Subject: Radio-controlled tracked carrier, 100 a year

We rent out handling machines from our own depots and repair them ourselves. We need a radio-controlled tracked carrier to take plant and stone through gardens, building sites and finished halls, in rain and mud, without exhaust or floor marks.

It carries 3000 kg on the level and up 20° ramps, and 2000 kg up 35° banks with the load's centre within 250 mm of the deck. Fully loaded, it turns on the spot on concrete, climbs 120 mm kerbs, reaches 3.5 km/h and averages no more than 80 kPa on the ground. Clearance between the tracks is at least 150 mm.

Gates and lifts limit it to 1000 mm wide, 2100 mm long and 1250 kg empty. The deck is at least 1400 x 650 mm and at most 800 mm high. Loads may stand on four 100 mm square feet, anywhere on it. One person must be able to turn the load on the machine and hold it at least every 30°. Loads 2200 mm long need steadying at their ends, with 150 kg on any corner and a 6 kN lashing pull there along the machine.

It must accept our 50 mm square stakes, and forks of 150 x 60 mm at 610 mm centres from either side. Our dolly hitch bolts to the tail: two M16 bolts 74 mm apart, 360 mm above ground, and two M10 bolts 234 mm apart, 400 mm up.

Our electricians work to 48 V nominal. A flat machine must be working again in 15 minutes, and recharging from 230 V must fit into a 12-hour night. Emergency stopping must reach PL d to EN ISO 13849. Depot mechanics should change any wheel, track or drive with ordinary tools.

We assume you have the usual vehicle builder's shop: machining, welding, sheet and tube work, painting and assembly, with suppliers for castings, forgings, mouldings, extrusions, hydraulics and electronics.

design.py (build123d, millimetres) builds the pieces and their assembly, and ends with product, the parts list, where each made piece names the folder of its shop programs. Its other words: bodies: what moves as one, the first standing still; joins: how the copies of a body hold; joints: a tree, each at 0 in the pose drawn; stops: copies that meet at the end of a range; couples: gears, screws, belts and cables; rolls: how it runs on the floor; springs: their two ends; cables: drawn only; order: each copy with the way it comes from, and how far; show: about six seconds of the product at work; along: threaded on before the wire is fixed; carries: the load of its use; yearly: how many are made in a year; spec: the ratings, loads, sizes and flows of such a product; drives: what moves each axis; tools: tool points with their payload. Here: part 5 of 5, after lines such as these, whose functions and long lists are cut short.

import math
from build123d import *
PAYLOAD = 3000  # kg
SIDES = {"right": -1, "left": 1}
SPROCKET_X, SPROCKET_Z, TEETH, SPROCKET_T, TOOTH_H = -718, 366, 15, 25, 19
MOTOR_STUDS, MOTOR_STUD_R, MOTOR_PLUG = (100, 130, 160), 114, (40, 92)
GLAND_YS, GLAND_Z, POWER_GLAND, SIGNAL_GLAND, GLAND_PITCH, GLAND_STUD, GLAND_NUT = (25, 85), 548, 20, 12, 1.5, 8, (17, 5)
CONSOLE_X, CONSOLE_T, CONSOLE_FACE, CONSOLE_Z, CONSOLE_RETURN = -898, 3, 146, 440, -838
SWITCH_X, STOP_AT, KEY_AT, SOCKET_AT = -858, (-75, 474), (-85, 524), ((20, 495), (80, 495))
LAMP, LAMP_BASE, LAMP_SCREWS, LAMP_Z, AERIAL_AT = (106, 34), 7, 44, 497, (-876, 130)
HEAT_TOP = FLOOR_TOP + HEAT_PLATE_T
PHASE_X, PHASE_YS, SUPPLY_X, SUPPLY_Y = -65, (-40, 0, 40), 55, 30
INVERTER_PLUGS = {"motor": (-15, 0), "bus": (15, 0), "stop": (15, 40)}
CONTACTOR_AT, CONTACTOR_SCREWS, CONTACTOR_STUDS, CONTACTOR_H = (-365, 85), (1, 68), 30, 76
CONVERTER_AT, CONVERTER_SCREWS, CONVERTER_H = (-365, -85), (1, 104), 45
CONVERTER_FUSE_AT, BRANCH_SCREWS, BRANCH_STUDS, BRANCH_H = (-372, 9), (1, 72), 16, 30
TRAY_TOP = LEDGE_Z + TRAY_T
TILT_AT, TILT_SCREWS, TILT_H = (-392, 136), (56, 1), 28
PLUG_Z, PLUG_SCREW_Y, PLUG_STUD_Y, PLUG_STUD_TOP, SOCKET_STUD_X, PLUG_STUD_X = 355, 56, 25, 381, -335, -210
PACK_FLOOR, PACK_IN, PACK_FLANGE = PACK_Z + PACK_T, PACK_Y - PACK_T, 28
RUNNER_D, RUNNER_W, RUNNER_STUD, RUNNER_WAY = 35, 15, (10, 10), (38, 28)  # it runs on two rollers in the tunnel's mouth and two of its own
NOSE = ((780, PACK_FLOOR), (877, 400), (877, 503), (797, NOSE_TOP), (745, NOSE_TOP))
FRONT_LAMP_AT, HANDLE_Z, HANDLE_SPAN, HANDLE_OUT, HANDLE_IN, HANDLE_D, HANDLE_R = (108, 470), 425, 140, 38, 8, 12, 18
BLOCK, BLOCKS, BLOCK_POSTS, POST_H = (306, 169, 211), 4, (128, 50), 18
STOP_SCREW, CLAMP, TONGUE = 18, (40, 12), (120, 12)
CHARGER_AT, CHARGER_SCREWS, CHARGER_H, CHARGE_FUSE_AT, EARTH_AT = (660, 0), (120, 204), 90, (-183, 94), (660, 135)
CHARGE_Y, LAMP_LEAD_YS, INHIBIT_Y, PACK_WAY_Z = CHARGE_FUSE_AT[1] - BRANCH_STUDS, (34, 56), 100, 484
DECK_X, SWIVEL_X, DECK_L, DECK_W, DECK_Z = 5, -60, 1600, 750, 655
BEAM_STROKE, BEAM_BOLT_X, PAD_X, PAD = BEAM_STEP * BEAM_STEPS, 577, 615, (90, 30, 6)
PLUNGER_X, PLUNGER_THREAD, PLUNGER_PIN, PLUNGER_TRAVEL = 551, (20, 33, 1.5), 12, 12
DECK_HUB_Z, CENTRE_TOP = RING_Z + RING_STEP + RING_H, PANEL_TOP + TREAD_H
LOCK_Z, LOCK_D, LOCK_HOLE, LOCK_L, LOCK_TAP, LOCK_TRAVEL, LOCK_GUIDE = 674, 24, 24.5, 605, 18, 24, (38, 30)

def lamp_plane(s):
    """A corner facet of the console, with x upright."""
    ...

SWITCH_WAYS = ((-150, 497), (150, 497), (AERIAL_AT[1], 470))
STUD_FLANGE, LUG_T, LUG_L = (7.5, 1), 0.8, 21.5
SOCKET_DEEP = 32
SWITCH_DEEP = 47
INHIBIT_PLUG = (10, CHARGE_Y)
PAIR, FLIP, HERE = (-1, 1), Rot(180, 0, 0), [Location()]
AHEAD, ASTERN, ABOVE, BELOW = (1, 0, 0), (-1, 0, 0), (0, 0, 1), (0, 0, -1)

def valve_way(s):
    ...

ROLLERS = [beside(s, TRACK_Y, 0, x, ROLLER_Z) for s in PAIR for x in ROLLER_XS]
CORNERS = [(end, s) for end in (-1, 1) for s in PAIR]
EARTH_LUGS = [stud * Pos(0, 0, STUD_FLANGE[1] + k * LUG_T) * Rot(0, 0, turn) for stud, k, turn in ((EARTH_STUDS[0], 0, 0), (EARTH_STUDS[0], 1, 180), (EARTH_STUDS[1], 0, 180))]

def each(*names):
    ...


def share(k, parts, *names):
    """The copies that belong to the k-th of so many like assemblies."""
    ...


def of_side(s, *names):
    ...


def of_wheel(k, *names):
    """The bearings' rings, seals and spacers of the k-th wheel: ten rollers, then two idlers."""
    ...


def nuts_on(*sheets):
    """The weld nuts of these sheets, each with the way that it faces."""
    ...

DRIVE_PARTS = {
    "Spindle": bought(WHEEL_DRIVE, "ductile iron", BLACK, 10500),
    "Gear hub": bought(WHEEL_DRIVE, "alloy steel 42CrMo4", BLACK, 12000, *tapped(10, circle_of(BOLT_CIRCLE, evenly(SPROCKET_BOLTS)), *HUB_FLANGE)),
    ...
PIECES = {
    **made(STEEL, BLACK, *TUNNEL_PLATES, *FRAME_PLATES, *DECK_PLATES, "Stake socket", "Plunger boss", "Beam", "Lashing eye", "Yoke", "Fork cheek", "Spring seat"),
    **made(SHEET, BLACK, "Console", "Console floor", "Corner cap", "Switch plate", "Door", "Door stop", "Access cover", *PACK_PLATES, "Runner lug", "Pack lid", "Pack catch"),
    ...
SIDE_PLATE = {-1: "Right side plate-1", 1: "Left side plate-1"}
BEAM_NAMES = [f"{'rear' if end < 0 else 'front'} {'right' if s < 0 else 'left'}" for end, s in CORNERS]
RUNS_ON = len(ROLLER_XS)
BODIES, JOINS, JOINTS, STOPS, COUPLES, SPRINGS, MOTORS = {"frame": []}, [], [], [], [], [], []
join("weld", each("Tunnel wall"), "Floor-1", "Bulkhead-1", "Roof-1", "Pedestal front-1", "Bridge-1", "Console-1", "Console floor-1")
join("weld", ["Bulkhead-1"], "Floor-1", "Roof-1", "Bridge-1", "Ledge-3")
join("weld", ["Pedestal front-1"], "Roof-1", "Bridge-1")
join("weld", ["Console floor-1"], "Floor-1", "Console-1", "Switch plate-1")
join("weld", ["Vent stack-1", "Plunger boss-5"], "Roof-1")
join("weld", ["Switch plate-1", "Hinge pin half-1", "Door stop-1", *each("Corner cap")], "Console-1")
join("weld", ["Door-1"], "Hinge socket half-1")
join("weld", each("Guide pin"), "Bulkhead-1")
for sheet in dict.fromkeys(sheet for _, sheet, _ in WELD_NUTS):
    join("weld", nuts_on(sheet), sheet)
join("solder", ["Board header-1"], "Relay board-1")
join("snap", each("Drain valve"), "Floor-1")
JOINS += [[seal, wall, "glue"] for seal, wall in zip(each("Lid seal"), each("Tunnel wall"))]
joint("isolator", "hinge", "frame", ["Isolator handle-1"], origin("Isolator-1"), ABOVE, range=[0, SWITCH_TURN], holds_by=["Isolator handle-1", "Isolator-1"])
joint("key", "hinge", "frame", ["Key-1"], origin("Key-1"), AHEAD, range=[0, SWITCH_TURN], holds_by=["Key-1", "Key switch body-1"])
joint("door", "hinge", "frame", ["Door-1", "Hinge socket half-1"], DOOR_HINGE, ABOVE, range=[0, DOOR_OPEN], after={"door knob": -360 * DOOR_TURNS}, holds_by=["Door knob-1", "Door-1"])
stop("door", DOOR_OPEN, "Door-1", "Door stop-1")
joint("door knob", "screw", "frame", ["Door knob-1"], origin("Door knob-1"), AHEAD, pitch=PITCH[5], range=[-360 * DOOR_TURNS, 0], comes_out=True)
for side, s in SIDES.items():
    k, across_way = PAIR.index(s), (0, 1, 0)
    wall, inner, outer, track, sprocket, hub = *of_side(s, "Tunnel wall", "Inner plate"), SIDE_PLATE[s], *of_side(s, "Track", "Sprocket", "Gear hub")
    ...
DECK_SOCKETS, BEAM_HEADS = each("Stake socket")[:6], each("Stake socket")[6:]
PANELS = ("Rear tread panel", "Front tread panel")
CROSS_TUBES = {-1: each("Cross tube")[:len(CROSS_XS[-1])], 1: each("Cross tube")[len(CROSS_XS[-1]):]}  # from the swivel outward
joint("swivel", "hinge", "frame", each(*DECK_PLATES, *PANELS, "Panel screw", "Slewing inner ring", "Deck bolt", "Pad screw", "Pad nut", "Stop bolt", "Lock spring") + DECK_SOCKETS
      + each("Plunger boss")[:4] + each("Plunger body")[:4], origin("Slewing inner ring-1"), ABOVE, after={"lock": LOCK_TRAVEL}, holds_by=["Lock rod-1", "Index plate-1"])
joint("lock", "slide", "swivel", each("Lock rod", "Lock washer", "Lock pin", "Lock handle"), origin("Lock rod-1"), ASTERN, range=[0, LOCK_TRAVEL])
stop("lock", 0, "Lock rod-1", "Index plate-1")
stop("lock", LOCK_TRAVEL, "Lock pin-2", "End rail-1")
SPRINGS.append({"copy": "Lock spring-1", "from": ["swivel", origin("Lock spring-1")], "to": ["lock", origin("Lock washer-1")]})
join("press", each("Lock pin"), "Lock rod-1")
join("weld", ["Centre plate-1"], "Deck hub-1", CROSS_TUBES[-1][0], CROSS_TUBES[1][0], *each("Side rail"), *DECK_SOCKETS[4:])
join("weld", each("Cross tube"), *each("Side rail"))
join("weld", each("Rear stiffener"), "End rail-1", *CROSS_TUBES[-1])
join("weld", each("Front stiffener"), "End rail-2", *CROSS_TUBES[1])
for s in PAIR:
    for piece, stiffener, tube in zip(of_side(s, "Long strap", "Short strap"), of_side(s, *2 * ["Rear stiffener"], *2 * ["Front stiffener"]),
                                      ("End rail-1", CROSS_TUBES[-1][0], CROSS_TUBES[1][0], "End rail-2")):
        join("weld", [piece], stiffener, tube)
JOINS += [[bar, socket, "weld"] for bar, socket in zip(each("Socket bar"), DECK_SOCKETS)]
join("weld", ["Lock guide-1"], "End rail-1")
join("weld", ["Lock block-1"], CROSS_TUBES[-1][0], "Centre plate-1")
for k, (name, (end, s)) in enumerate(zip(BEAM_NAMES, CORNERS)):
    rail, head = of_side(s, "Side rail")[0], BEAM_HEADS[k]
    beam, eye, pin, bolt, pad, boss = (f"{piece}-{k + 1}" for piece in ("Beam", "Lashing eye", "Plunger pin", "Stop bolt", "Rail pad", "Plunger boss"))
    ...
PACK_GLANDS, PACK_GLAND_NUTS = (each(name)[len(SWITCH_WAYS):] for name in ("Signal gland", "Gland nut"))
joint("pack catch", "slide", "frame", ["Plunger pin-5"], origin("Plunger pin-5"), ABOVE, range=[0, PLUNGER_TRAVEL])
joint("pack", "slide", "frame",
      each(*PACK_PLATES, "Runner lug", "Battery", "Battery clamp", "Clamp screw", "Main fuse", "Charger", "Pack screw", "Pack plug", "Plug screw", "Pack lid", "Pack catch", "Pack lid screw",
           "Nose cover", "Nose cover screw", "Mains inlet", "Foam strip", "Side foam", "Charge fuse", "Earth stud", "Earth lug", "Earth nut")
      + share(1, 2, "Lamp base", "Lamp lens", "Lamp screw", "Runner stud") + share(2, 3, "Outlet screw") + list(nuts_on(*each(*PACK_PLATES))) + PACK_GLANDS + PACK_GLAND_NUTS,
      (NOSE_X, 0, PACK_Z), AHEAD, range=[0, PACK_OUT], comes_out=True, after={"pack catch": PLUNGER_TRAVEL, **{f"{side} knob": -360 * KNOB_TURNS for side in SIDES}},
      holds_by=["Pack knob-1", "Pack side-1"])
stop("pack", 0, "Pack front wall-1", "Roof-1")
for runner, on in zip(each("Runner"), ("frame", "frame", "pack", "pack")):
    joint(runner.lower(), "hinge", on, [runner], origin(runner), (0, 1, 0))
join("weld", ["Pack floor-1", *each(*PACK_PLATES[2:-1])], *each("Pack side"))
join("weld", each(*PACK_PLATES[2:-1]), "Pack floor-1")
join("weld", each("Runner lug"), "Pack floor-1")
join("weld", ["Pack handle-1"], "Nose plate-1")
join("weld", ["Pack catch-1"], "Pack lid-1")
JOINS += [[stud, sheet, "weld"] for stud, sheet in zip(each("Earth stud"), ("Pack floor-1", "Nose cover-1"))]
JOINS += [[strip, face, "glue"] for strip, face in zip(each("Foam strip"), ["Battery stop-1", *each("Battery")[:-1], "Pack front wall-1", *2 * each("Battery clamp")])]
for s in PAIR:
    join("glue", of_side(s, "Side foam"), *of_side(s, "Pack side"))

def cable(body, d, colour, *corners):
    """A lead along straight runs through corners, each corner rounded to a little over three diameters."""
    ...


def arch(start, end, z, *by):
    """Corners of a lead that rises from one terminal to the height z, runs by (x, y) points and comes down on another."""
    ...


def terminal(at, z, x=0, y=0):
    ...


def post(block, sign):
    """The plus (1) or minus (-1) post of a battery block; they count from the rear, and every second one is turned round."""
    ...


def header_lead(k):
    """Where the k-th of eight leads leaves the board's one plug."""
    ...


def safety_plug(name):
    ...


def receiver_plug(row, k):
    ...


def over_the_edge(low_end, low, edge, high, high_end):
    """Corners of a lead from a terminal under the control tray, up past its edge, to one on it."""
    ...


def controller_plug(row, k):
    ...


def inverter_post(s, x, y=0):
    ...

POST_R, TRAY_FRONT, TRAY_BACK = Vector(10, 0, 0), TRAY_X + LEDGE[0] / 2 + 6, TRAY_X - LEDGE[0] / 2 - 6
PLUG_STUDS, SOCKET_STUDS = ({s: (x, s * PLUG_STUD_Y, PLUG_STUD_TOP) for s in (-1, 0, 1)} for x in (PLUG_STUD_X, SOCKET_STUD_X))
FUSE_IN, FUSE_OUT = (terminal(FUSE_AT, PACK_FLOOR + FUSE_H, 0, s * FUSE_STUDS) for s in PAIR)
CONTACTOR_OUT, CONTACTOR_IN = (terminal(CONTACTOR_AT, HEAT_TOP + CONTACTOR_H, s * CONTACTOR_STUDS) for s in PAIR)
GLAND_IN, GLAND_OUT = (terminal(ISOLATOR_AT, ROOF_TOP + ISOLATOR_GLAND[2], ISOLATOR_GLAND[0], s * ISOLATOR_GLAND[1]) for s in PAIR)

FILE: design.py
CONVERTER_POSTS = [terminal(CONVERTER_AT, HEAT_TOP + CONVERTER_H, 0, y) for y in (-28, 0, 28)]
CHARGE_OUT, CHARGE_IN = (terminal(CHARGE_FUSE_AT, PACK_FLOOR + BRANCH_H, 0, s * BRANCH_STUDS) for s in PAIR)
FEED_OUT, FEED_IN = (terminal(CONVERTER_FUSE_AT, HEAT_TOP + BRANCH_H, s * BRANCH_STUDS) for s in PAIR)
EARTH_ENDS = [(lug * Pos(LUG_L, 0, 2)).position for lug in EARTH_LUGS]
CHARGER_TOP, SWITCH_BACK, OUTLET_BACK = PACK_FLOOR + CHARGER_H, SWITCH_X + SWITCH_DEEP, SWITCH_X + SOCKET_DEEP

# 48 V rail, 260 A at full power and 400 A for seconds: four blocks in series, 300 A fuse, pack plug, isolator and main contactor in 50 mm2; on to each inverter in 35 mm2.
#   Each inverter (275 A) feeds its motor by three 25 mm2 phases; one 8-core lead takes its brake output (48 V, 1 A), the encoder and the winding sensor.
# Mains: inlet to charger, 3 x 1.5 mm2; the tub and the nose cover each have an earth stud. The charger feeds the blocks with 13 A in 4 mm2, through a 30 A fuse.
# 12 V rail, 8 A at most, from the converter (fused at 7.5 A on its 48 V side) to the relay board, which fuses it. All the board's leads share one keyed plug.
#   It feeds the outlet (5 A) and, through its key relay, the controller with receiver and inclinometer (1 A), the lamps (0.5 A), and the safety relay with the
#   contactor's coil (1 A). The key relay's coil lies in series with the key switch and, through two of the pack plug's pilots, with the charger's drive-inhibit
#   contact, which mains at the inlet opens: on charge nothing is live that could drive. The other two pilots feed the front lamps.
# Stop: each of the safety relay's two channels runs through one contact of the stop button and one of the receiver's stop relays, which the handset's stop or loss of
#   radio opens. Its four contacts break the contactor's coil, both safe-torque-off channels of the inverters and the feed of both brakes, with no software between;
#   the fifth tells the controller, whose enable output lies in the coil's lead too. It stays off until the handset's start is pressed and let go, and then closes only
#   if the contactor's mirror contact shows that it had opened.
# CAN runs from the controller to the inverters, the receiver, the inclinometer and the service socket.
# The leads' crimped lugs and plugs are drawn only at the earth studs and the board
CABLES = [
    *[cable("pack", 12, "red", post(k, 1) + POST_R, post(k + 1, -1) - POST_R) for k in range(BLOCKS - 1)],
    cable("pack", 12, "red", post(3, 1) + (0, POST_R.X, 0) - POST_R / 2, (300, FUSE_IN[1], PACK_WAY_Z), (*FUSE_IN[:2], PACK_WAY_Z), FUSE_IN),
    cable("pack", 12, "red", *arch(FUSE_OUT, PLUG_STUDS[1], 430)),
    cable("pack", 12, "black", post(0, -1) - POST_R, *arch((PLUG_STUD_X, post(0, -1).Y, 0), PLUG_STUDS[-1], PACK_WAY_Z)[1:]),
    cable("pack", 5, "black", *arch(terminal(CHARGER_AT, CHARGER_TOP, -30, -CHARGE_Y), (PLUG_STUD_X + 6, -CHARGE_Y, 0), PACK_WAY_Z)[:-1],
          *arch((PLUG_STUD_X + 6, -CHARGE_Y, 0), PLUG_STUDS[-1], 410)[1:]),
    cable("pack", 5, "red", *arch(terminal(CHARGER_AT, CHARGER_TOP, -30, CHARGE_Y), CHARGE_OUT, PACK_WAY_Z)),
    cable("pack", 5, "red", *arch(CHARGE_IN, FUSE_OUT, 330)),
    cable("pack", 3, "green", (NOSE[1][0] - SOCKET_DEEP, 8, FRONT_LAMP_AT[1]), (800, 8, FRONT_LAMP_AT[1]), EARTH_ENDS[0] + (55, 0, 0), EARTH_ENDS[0]),
    cable("pack", 3, "green", EARTH_ENDS[1], *[(x, EARTH_AT[1], z) for x, z in ((600, EARTH_ENDS[1].Z), (600, 400), (730, 400), (730, 500), (600, 500), (600, EARTH_ENDS[2].Z))], EARTH_ENDS[2]),
    cable("pack", 8, "black", (NOSE[1][0] - SOCKET_DEEP, 0, FRONT_LAMP_AT[1]), terminal(CHARGER_AT, FRONT_LAMP_AT[1], 45), terminal(CHARGER_AT, CHARGER_TOP, 45)),
    *[cable("pack", 4, "black", (NOSE[1][0], s * FRONT_LAMP_AT[0], FRONT_LAMP_AT[1]), (820, s * FRONT_LAMP_AT[0], FRONT_LAMP_AT[1]),
            *arch((620, y, 0), terminal(PLUG_STUDS[0], PLUG_STUD_TOP, -4 * s), PACK_WAY_Z, (PLUG_STUD_X - 4 * s, y))[1:]) for s, y in zip(PAIR, LAMP_LEAD_YS)],
    cable("pack", 4, "grey", *arch(terminal(CHARGER_AT, CHARGER_TOP, *INHIBIT_PLUG), terminal(PLUG_STUDS[0], PLUG_STUD_TOP, 0, 4), PACK_WAY_Z, (620, INHIBIT_Y), (PLUG_STUD_X, INHIBIT_Y))),

    cable("frame", 12, "red", SOCKET_STUDS[1], (SOCKET_STUD_X, PLUG_STUD_Y, GLAND_Z), (180, PLUG_STUD_Y, GLAND_Z), (280, GLAND_IN[1], GLAND_Z), GLAND_IN),
    cable("frame", 12, "red", GLAND_OUT, (*CONTACTOR_IN[:2], GLAND_Z), CONTACTOR_IN),
    *[cable("frame", 10, "red", *arch(CONTACTOR_OUT, inverter_post(s, SUPPLY_X, SUPPLY_Y), 385 + 12 * s)) for s in PAIR],
    *[cable("frame", 10, "black", *arch(SOCKET_STUDS[-1], inverter_post(s, SUPPLY_X, -SUPPLY_Y), 428 + 12 * s)) for s in PAIR],
    *[cable("frame", 9, "orange", *arch((SPROCKET_X, s * y, SPROCKET_Z + MOTOR_STUD_R), inverter_post(s, PHASE_X, s * v), 525)) for s in PAIR for y, v in zip(MOTOR_STUDS, PHASE_YS)],
    *[cable("frame", 7, "grey", *arch((SPROCKET_X, s * MOTOR_PLUG[0], SPROCKET_Z + MOTOR_PLUG[1]), (-610, 56 * s, 0), 495)[:-1],
            *arch((-610, 56 * s, 0), inverter_post(s, *INVERTER_PLUGS["motor"]), 380)[1:]) for s in PAIR],
    *[cable("frame", 6, "grey", *over_the_edge(inverter_post(s, *INVERTER_PLUGS["bus"]), 445, (TRAY_BACK, 56 * s), 552, controller_plug(-1, k))) for s, k in ((-1, 0), (1, 3))],
    cable("frame", 4, "red", *arch(CONTACTOR_IN, FEED_IN, 395)),
    cable("frame", 4, "red", *arch(FEED_OUT, CONVERTER_POSTS[1], 325)),
    cable("frame", 4, "black", *arch(SOCKET_STUDS[-1], CONVERTER_POSTS[0], 400)),
    cable("frame", 6, "black", *over_the_edge(CONVERTER_POSTS[2], 450, (TRAY_FRONT, -122), 548, header_lead(6))),
    cable("frame", 6, "grey", *arch(header_lead(7), SOCKET_STUDS[0], 548)),
    cable("frame", 6, "grey", *arch(header_lead(0), controller_plug(1, 0), 545)),
    cable("frame", 5, "grey", *arch(header_lead(5), safety_plug("supply"), 542)),
    *[cable("frame", 5, "grey", (SWITCH_BACK, *at), (SWITCH_BACK + run, *at), *arch((SWITCH_BACK + run, at[0], 0), end, z)[1:])
      for at, run, end, z in ((STOP_AT, 40, safety_plug("button"), 560), (KEY_AT, 20, header_lead(2), 570))],
    cable("frame", 6, "grey", *arch(receiver_plug(1, 1), safety_plug("receiver"), 542)),
    cable("frame", 5, "grey", *arch(controller_plug(1, 2), safety_plug("controller"), 550)),
    cable("frame", 5, "grey", *over_the_edge(terminal(CONTACTOR_AT, HEAT_TOP + CONTACTOR_H, 0, 12), 440, (TRAY_FRONT, 44), 540, safety_plug("contactor"))),
    *[cable("frame", 5, "grey", *over_the_edge(inverter_post(s, *INVERTER_PLUGS["stop"]), 456, (TRAY_FRONT, y), 540, safety_plug(side))) for (side, s), y in zip(SIDES.items(), (10, 62))],
    *[cable("frame", 5, "black", (OUTLET_BACK, *at), (OUTLET_BACK + 30, *at), *arch((OUTLET_BACK + 30, at[0], 0), end, z)[1:])
      for at, end, z in ((SOCKET_AT[0], header_lead(3), 577), (SOCKET_AT[1], controller_plug(-1, 2), 566))],
    *[cable("frame", 4, "black", lamp_plane(s).origin, lamp_plane(s).offset(-math.sqrt(2) * (abs(lamp_plane(s).origin.Y) - abs(way[0]))).origin, (-800, *way),
            *arch((-800, way[0], 0), header_lead(k), z)[1:]) for s, way, k, z in zip(PAIR, SWITCH_WAYS, (4, 1), (560, 572))],
    cable("frame", 6, "grey", *arch(receiver_plug(1, 0), controller_plug(1, 3), 542)),
    cable("frame", 5, "grey", *arch(terminal(TILT_AT, TRAY_TOP + TILT_H), controller_plug(1, 1), 566)),
    cable("frame", 3, "black", (*AERIAL_AT, CONSOLE_Z + 5), (AERIAL_AT[0], *SWITCH_WAYS[2]), (-790, *SWITCH_WAYS[2]), *arch((-790, AERIAL_AT[1], 0), receiver_plug(-1, 2), 545)[1:]),
]


def put(pieces, way=None, travel=None, **more):
    return {"put": list(pieces), **({"from": [round(v, 4) for v in way], "travel": travel} if way else {}), **more}


def in_turn(pieces, way, travel):
    return [put([piece], way, travel) for piece in pieces]


def fitted(name, steps, way, travel):
    """A group that is built aside, then put in."""
    return [{"group": name, "steps": steps}, put([f"@{name}"], way, travel)]


def nut_steps(sheet):
    return [put([sheet]), *[put([nut], way, 20) for nut, way in nuts_on(sheet).items()]]


def with_nuts(sheets, way, travel):
    return [step for sheet in sheets for step in fitted(sheet.lower(), nut_steps(sheet), way, travel)]


def wheel_steps(k, wheel, tube):
    """Bearings, seals and spacers go into the k-th wheel, whose first bearing lies toward -y."""
    (inner_a, inner_b), (outer_a, outer_b), seals, spacers = (of_wheel(k, name) for name in ("Bearing inner ring", "Bearing outer ring", "Wheel seal", "Spacer"))
    right, left = (0, -1, 0), (0, 1, 0)
    return [put([wheel]), put([inner_a, outer_a], right, 40), put([tube], left, 120), put([inner_b, outer_b], left, 40),
            *in_turn([seals[0], spacers[0]], right, 20), *in_turn([seals[1], spacers[1]], left, 20)]


def frame_steps(s):
    out, rails = (0, s, 0), of_side(s, "Fork rail")
    return [put(of_side(s, "Motor collar", "Cross rib"), out, 100), put(of_side(s, "Inner plate"), out, 100), put(of_side(s, "Drive seat", "Fork pocket"), out, 260),
            put(of_side(s, "End rib", "Ram plate") + rails[:2], out, 200), *fitted(f"side plate {s}", [put([SIDE_PLATE[s]]), put(rails[2:], (0, -s, 0), 160)], out, 200),
            put(of_side(s, "Rear doubler", "Front doubler", "Axle boss"), out, 60), put(of_side(s, "Shackle lug", "Skid fin"), ABOVE, 150), put(of_side(s, "Mud shed"), ABOVE, 150)]


def track_steps(s):
    out, back, k = (0, s, 0), (0, -s, 0), PAIR.index(s)
    steps, screws = [], of_side(s, "Idler screw")
    for n in range(k * RUNS_ON, (k + 1) * RUNS_ON):
        steps += fitted(f"roller {n + 1}", wheel_steps(n, f"Roller-{n + 1}", f"Roller tube-{n + 1}"), BELOW, 200)
    washers, nuts = of_side(s, "Axle washer"), of_side(s, "Axle nut")
    steps += [put(of_side(s, "Roller axle"), out, 240), put(washers[::2], out, 60), put(washers[1::2], back, 60), put(nuts[::2], out, 60), put(nuts[1::2], back, 60)]
    steps += fitted(f"tensioner {k + 1}", [
        put(of_side(s, "Yoke")), put(of_side(s, "Fork cheek"), AHEAD, 40), put(of_side(s, "Recoil spring"), ASTERN, 40), put(of_side(s, "Spring seat"), ASTERN, 40),
        put(of_side(s, "Cylinder barrel"), ASTERN, 250), *in_turn(of_side(s, "Ram seal", "Ram wiper"), ASTERN, 40), *in_turn(of_side(s, "Tie sleeve", "Tie washer", "Tie bolt"), AHEAD, 320),
        *fitted(f"idler {k + 1}", wheel_steps(len(ROLLERS) + k, *of_side(s, "Idler", "Idler tube")), AHEAD, 200), put(of_side(s, "Idler axle"), out, 150),
        put(screws[:1], (0, -1, 0), 60), put(screws[1:], (0, 1, 0), 60), put(of_side(s, "Ram"), ASTERN, 120)], AHEAD, 660)
    return steps + [
        *in_turn(of_side(s, "Ram pin", "Valve seal", "Grease valve"), valve_way(s), 140), put(of_side(s, "Access cover", "Track skid"), out, 130), put(of_side(s, "Skid washer"), out, 130),
        put(of_side(s, "Cover screw", "Skid screw"), out, 130),
        put(of_side(s, *DRIVE_PARTS), out, 460), put(of_side(s, "Drive bolt"), out, 200),
        put(of_side(s, "Sprocket"), out, 140), put(of_side(s, "Sprocket screw"), out, 150), put(of_side(s, "Shackle bow"), out, 60), put(of_side(s, "Shackle pin"), (-s, 0, 0), 60)]


def lamp_steps(k, way):
    return [put(share(k, 4, "Lamp base", "Lamp lens"), way, 60), put(share(k, 4, "Lamp screw"), way, 60)]


def switch_steps(name, moving):
    return [put([f"{name} body-1", moving], ASTERN, 80), put([f"{name} nut-1"], AHEAD, 30), put([f"{name} contacts-1"], AHEAD, 15)]


CHASSIS_STEPS = [
    *nut_steps("Floor-1"), *[put(of_side(s, "Tunnel wall"), (0, s, 0), 40) for s in PAIR], *fitted("bulkhead", [put(["Bulkhead-1"]), put(each("Guide pin"), AHEAD, 20)], ABOVE, 400),
    *in_turn(each("Roof", "Pedestal front"), ABOVE, 400), put([*each("Ledge", "Vent stack"), "Plunger boss-5"], ABOVE, 160), put(["Bridge-1"], ABOVE, 40),
    *fitted("console", [*nut_steps("Console floor-1"), *with_nuts(each("Console", "Switch plate"), ABOVE, 160), put(each("Corner cap"), ABOVE, 60)], ASTERN, 100),
    put(["Hinge pin half-1", "Door stop-1"], ASTERN, 40), *frame_steps(-1), *frame_steps(1),
    put(each("Drain valve")[:1], ABOVE, 400), {"put": each("Drain valve")[1:], "path": [[0, 0, 30], [-40, 0, 0], [0, 0, 400]]}]

ELECTRIC_STEPS = [
    *fitted("power plate", [put(["Heat plate-1"]), put(each("Main contactor", "Converter", "Converter fuse"), ABOVE, 100), put(each("Power screw"), ABOVE, 100)], ABOVE, 400),
    put(each("Inverter"), ABOVE, 400), put(each("Heat plate screw", "Inverter screw"), ABOVE, 400),
    {"put": ["Pack socket-1"], "path": [[-30, 0, 0], [0, 0, 320]]}, put(each("Socket screw"), ASTERN, 60),
    *fitted("control tray", [put(["Control tray-1"]), put(each("Board case", "Lid post", "Controller", "Receiver", "Safety relay", "Inclinometer"), ABOVE, 120), put(each("Post screw"), BELOW, 20),
                             *fitted("board", [put(["Relay board-1"]), put(["Board header-1"], ABOVE, 20)], ABOVE, 80), put(each("Control screw", "Board screw", "Case seal"), ABOVE, 120),
                             put(["Case lid-1"], ABOVE, 60), put(each("Case screw"), ABOVE, 60)], ABOVE, 170), put(each("Tray screw"), ABOVE, 170),
    {"put": each("Power gland")[:2], "path": [[-40, 0, 0], [0, 0, 120]]}, put(each("Power gland")[2:], AHEAD, 60), {"put": each("Signal gland")[:len(SWITCH_WAYS)], "path": [[40, 0, 0], [0, 0, 160]]},
    *[{"put": [nut], "path": [[-8, 0, 0], [0, -math.copysign(40, y), 0], [0, 0, 160]]} for nut, (y, _) in zip(each("Gland nut"), SWITCH_WAYS)],
    put(each("Isolator", "Isolator handle"), ABOVE, 120), put(each("Isolator screw"), ABOVE, 120),
    put(each("Hitch bolt", "Hitch screw"), ASTERN, 80)]

CONSOLE_STEPS = [
    *switch_steps("Stop button", "Stop button head-1"), *switch_steps("Key switch", "Key-1"), put(each("Power outlet", "Service socket"), ASTERN, 100), put(each("Outlet screw")[:4], ASTERN, 80),
    *[step for k, s in enumerate(PAIR) for step in lamp_steps(k, lamp_plane(s).z_dir)], {"put": ["Aerial-1"], "path": [[0, 0, -10], [-80, 0, 0]]},
    {"group": "door leaf", "steps": [put(["Door-1"]), put(["Hinge socket half-1"], (0, -1, 0), 30)]}, {"put": ["@door leaf"], "path": [[0, 0, 16], [0, 4, 0], [-40, 0, 0]]}, put(["Door knob-1"], ASTERN, 40)]

def runner_steps(first):
    """A pair of the pack's rollers, screwed in from the middle."""
    return [{"put": [f"Runner stud-{k}", f"Runner-{k}"], "path": [[0, -s * (RUNNER_STUD[1] + 1), 0], [0, 0, 60]]} for k, s in enumerate(PAIR, first)]


PACK_STEPS = [
    *nut_steps("Pack floor-1"), put(["Earth stud-1", *each("Runner lug")], ABOVE, 40), put(each("Pack side"), ABOVE, 20), *with_nuts(each("Pack rear wall", "Pack front wall", "Battery stop"), ABOVE, 350),
    *fitted("nose", [*nut_steps("Nose plate-1"), put(["Pack handle-1"], AHEAD, 20)], AHEAD, 160), *runner_steps(3),
    *in_turn(each("Earth lug")[:2] + ["Earth nut-1"], ABOVE, 350), {"put": PACK_GLANDS, "path": [[40, 0, 0], [0, 0, 120]]}, {"put": PACK_GLAND_NUTS, "path": [[-10, 0, 0], [0, 0, 120]]},
    {"put": ["Foam strip-5"], "path": [[-20, 0, 0], [0, 0, 250]]}, put(["Foam strip-1", *each("Side foam")], ABOVE, 250),
    *[step for k in range(1, BLOCKS) for step in fitted(f"block {k}", [put([f"Battery-{k}"]), put([f"Foam strip-{k + 1}"], AHEAD, 20)], ABOVE, 350)], put([f"Battery-{BLOCKS}"], ABOVE, 350),
    put(each("Main fuse", "Charge fuse", "Charger"), ABOVE, 350), put(each("Pack screw"), ABOVE, 350), put(["Pack plug-1"], ASTERN, 70), put(each("Plug screw"), ASTERN, 70),
    {"group": "clamp bar", "steps": [put(["Battery clamp-1"]), put(each("Foam strip")[5:], BELOW, 20)]}, {"put": ["@clamp bar"], "path": [[-TONGUE[1] - 2, 0, 0], [0, 0, 140]]},
    put(each("Clamp screw"), ABOVE, 140), *lamp_steps(2, AHEAD), *lamp_steps(3, AHEAD), put(["Mains inlet-1"], AHEAD, 90), put(each("Outlet screw")[4:], AHEAD, 60),
    {"group": "pack lid", "steps": [put(["Pack lid-1"]), put(["Pack catch-1"], ABOVE, 20)]}, {"put": ["@pack lid"], "path": [[-TONGUE[1] - 2, 0, 0], [0, 0, 80]]},
    *fitted("cover", [put(["Nose cover-1"]), *in_turn(["Earth stud-2", "Earth lug-3", "Earth nut-2"], BELOW, 150)], ABOVE, 150), put(each("Pack lid screw", "Nose cover screw"), ABOVE, 100)]

DECK_STEPS = [
    put(["Centre plate-1"]), put(["Deck hub-1", *DECK_SOCKETS[4:]], BELOW, 100), *[put(CROSS_TUBES[end][:1], (end, 0, 0), 40) for end in (-1, 1)],
    *[put(of_side(s, "Side rail"), (0, s, 0), 40) for s in PAIR], put([*CROSS_TUBES[-1][1:], *CROSS_TUBES[1][1:], *DECK_SOCKETS[:4]], ABOVE, 80), put(each("End rail"), ABOVE, 80),
    put(each("Socket bar", "Rear stiffener", "Front stiffener", "Rail pad", "Lock block") + each("Plunger boss")[:4], BELOW, 100), put(each("Long strap", "Short strap"), BELOW, 60),
    put(["Lock guide-1"], ASTERN, 30),
    *[step for k, (name, (end, s)) in enumerate(zip(BEAM_NAMES, CORNERS)) for step in (
        *fitted(f"{name} beam", [put([BEAM_HEADS[k]]), put([f"Beam-{k + 1}"], (-end, 0, 0), 120), put([f"Lashing eye-{k + 1}"], BELOW, 30)], (end, 0, 0), 780),
        put([f"Stop bolt-{k + 1}"], (0, s, 0), 40), put(share(k, 5, "Plunger body", "Plunger pin"), (0, -s, 0), 60))],
    put(each("Pad screw"), BELOW, 70), put(each("Pad nut"), BELOW, 70)]

LOCK_STEPS = [put(["Lock spring-1"], ABOVE, 80), put(["Lock washer-1"], ABOVE, 80), put(["Lock rod-1"], ASTERN, 750), put(each("Lock pin"), ABOVE, 80), put(["Lock handle-1"], ASTERN, 120)]

ORDER = [
    *CHASSIS_STEPS, *track_steps(-1), *track_steps(1), *ELECTRIC_STEPS, *CONSOLE_STEPS,
    put(each("Lid seal"), ABOVE, 40), put(["Rear lid-1"], ABOVE, 200), put(each("Lid screw"), ABOVE, 60),
    put(each("Track"), in_place="wound"),  # each is endless, and is levered over its wheels with the idler let back
    *runner_steps(1), *fitted("pack", PACK_STEPS, AHEAD, 1250), put(share(4, 5, "Plunger body", "Plunger pin"), ABOVE, 130), *[put(of_side(s, "Pack knob"), (0, s, 0), 40) for s in PAIR],
    put(each("Slewing outer ring", "Slewing balls", "Slewing inner ring"), ABOVE, 60), put(["Index plate-1"], ABOVE, 40), put(each("Ring bolt"), ABOVE, 100),
    *fitted("deck", DECK_STEPS, ABOVE, 120), put(each("Deck bolt"), ABOVE, 100), *LOCK_STEPS, put(each(*PANELS), ABOVE, 30), put(each("Panel screw"), ABOVE, 30)]

ALL_BEAMS = [f"{name} beam" for name in BEAM_NAMES]
ALL_PLUNGERS = [f"{name} plunger" for name in BEAM_NAMES]

product = {
    "name": "Radio-controlled tracked load carrier, 3000 kg",
    "yearly": 100,
    "pieces": PIECES,
    "bodies": BODIES,
    "joins": JOINS,
    "joints": JOINTS,
    "stops": STOPS,
    "couples": COUPLES,
    "springs": SPRINGS,
    "drives": MOTORS,
    "rolls": {"along": list(AHEAD), "wheels": [[f"{side} drive", *of_side(s, "Sprocket")] for side, s in SIDES.items()]},
    "tools": [{"on": "Centre plate-1", "at": [SWIVEL_X, 0, CENTRE_TOP], "payload_kg": PAYLOAD}],
    "carries": [{"on": ["Centre plate-1", *each(*PANELS)], "newtons": round(9.81 * PAYLOAD)}],
    "cables": CABLES,
    "order": ORDER,
    "show": [{"move": {"roll": 700}, "seconds": 2, "steady": True},
             {"move": {"lock": LOCK_TRAVEL, **dict.fromkeys(ALL_PLUNGERS, PLUNGER_TRAVEL)}, "seconds": 0.3},
             {"move": {"swivel": 90, **dict.fromkeys(ALL_BEAMS, BEAM_STROKE)}, "seconds": 1.6},
             {"move": {"lock": 0, **dict.fromkeys(ALL_PLUNGERS, 0)}, "seconds": 0.3},
             {"move": {"roll": 0}, "light": True, "seconds": 2, "steady": True}],
    "spec": {"size": [1860, 890, 720], "grams": 975000, "volts": 48, "watts": 10600},
}
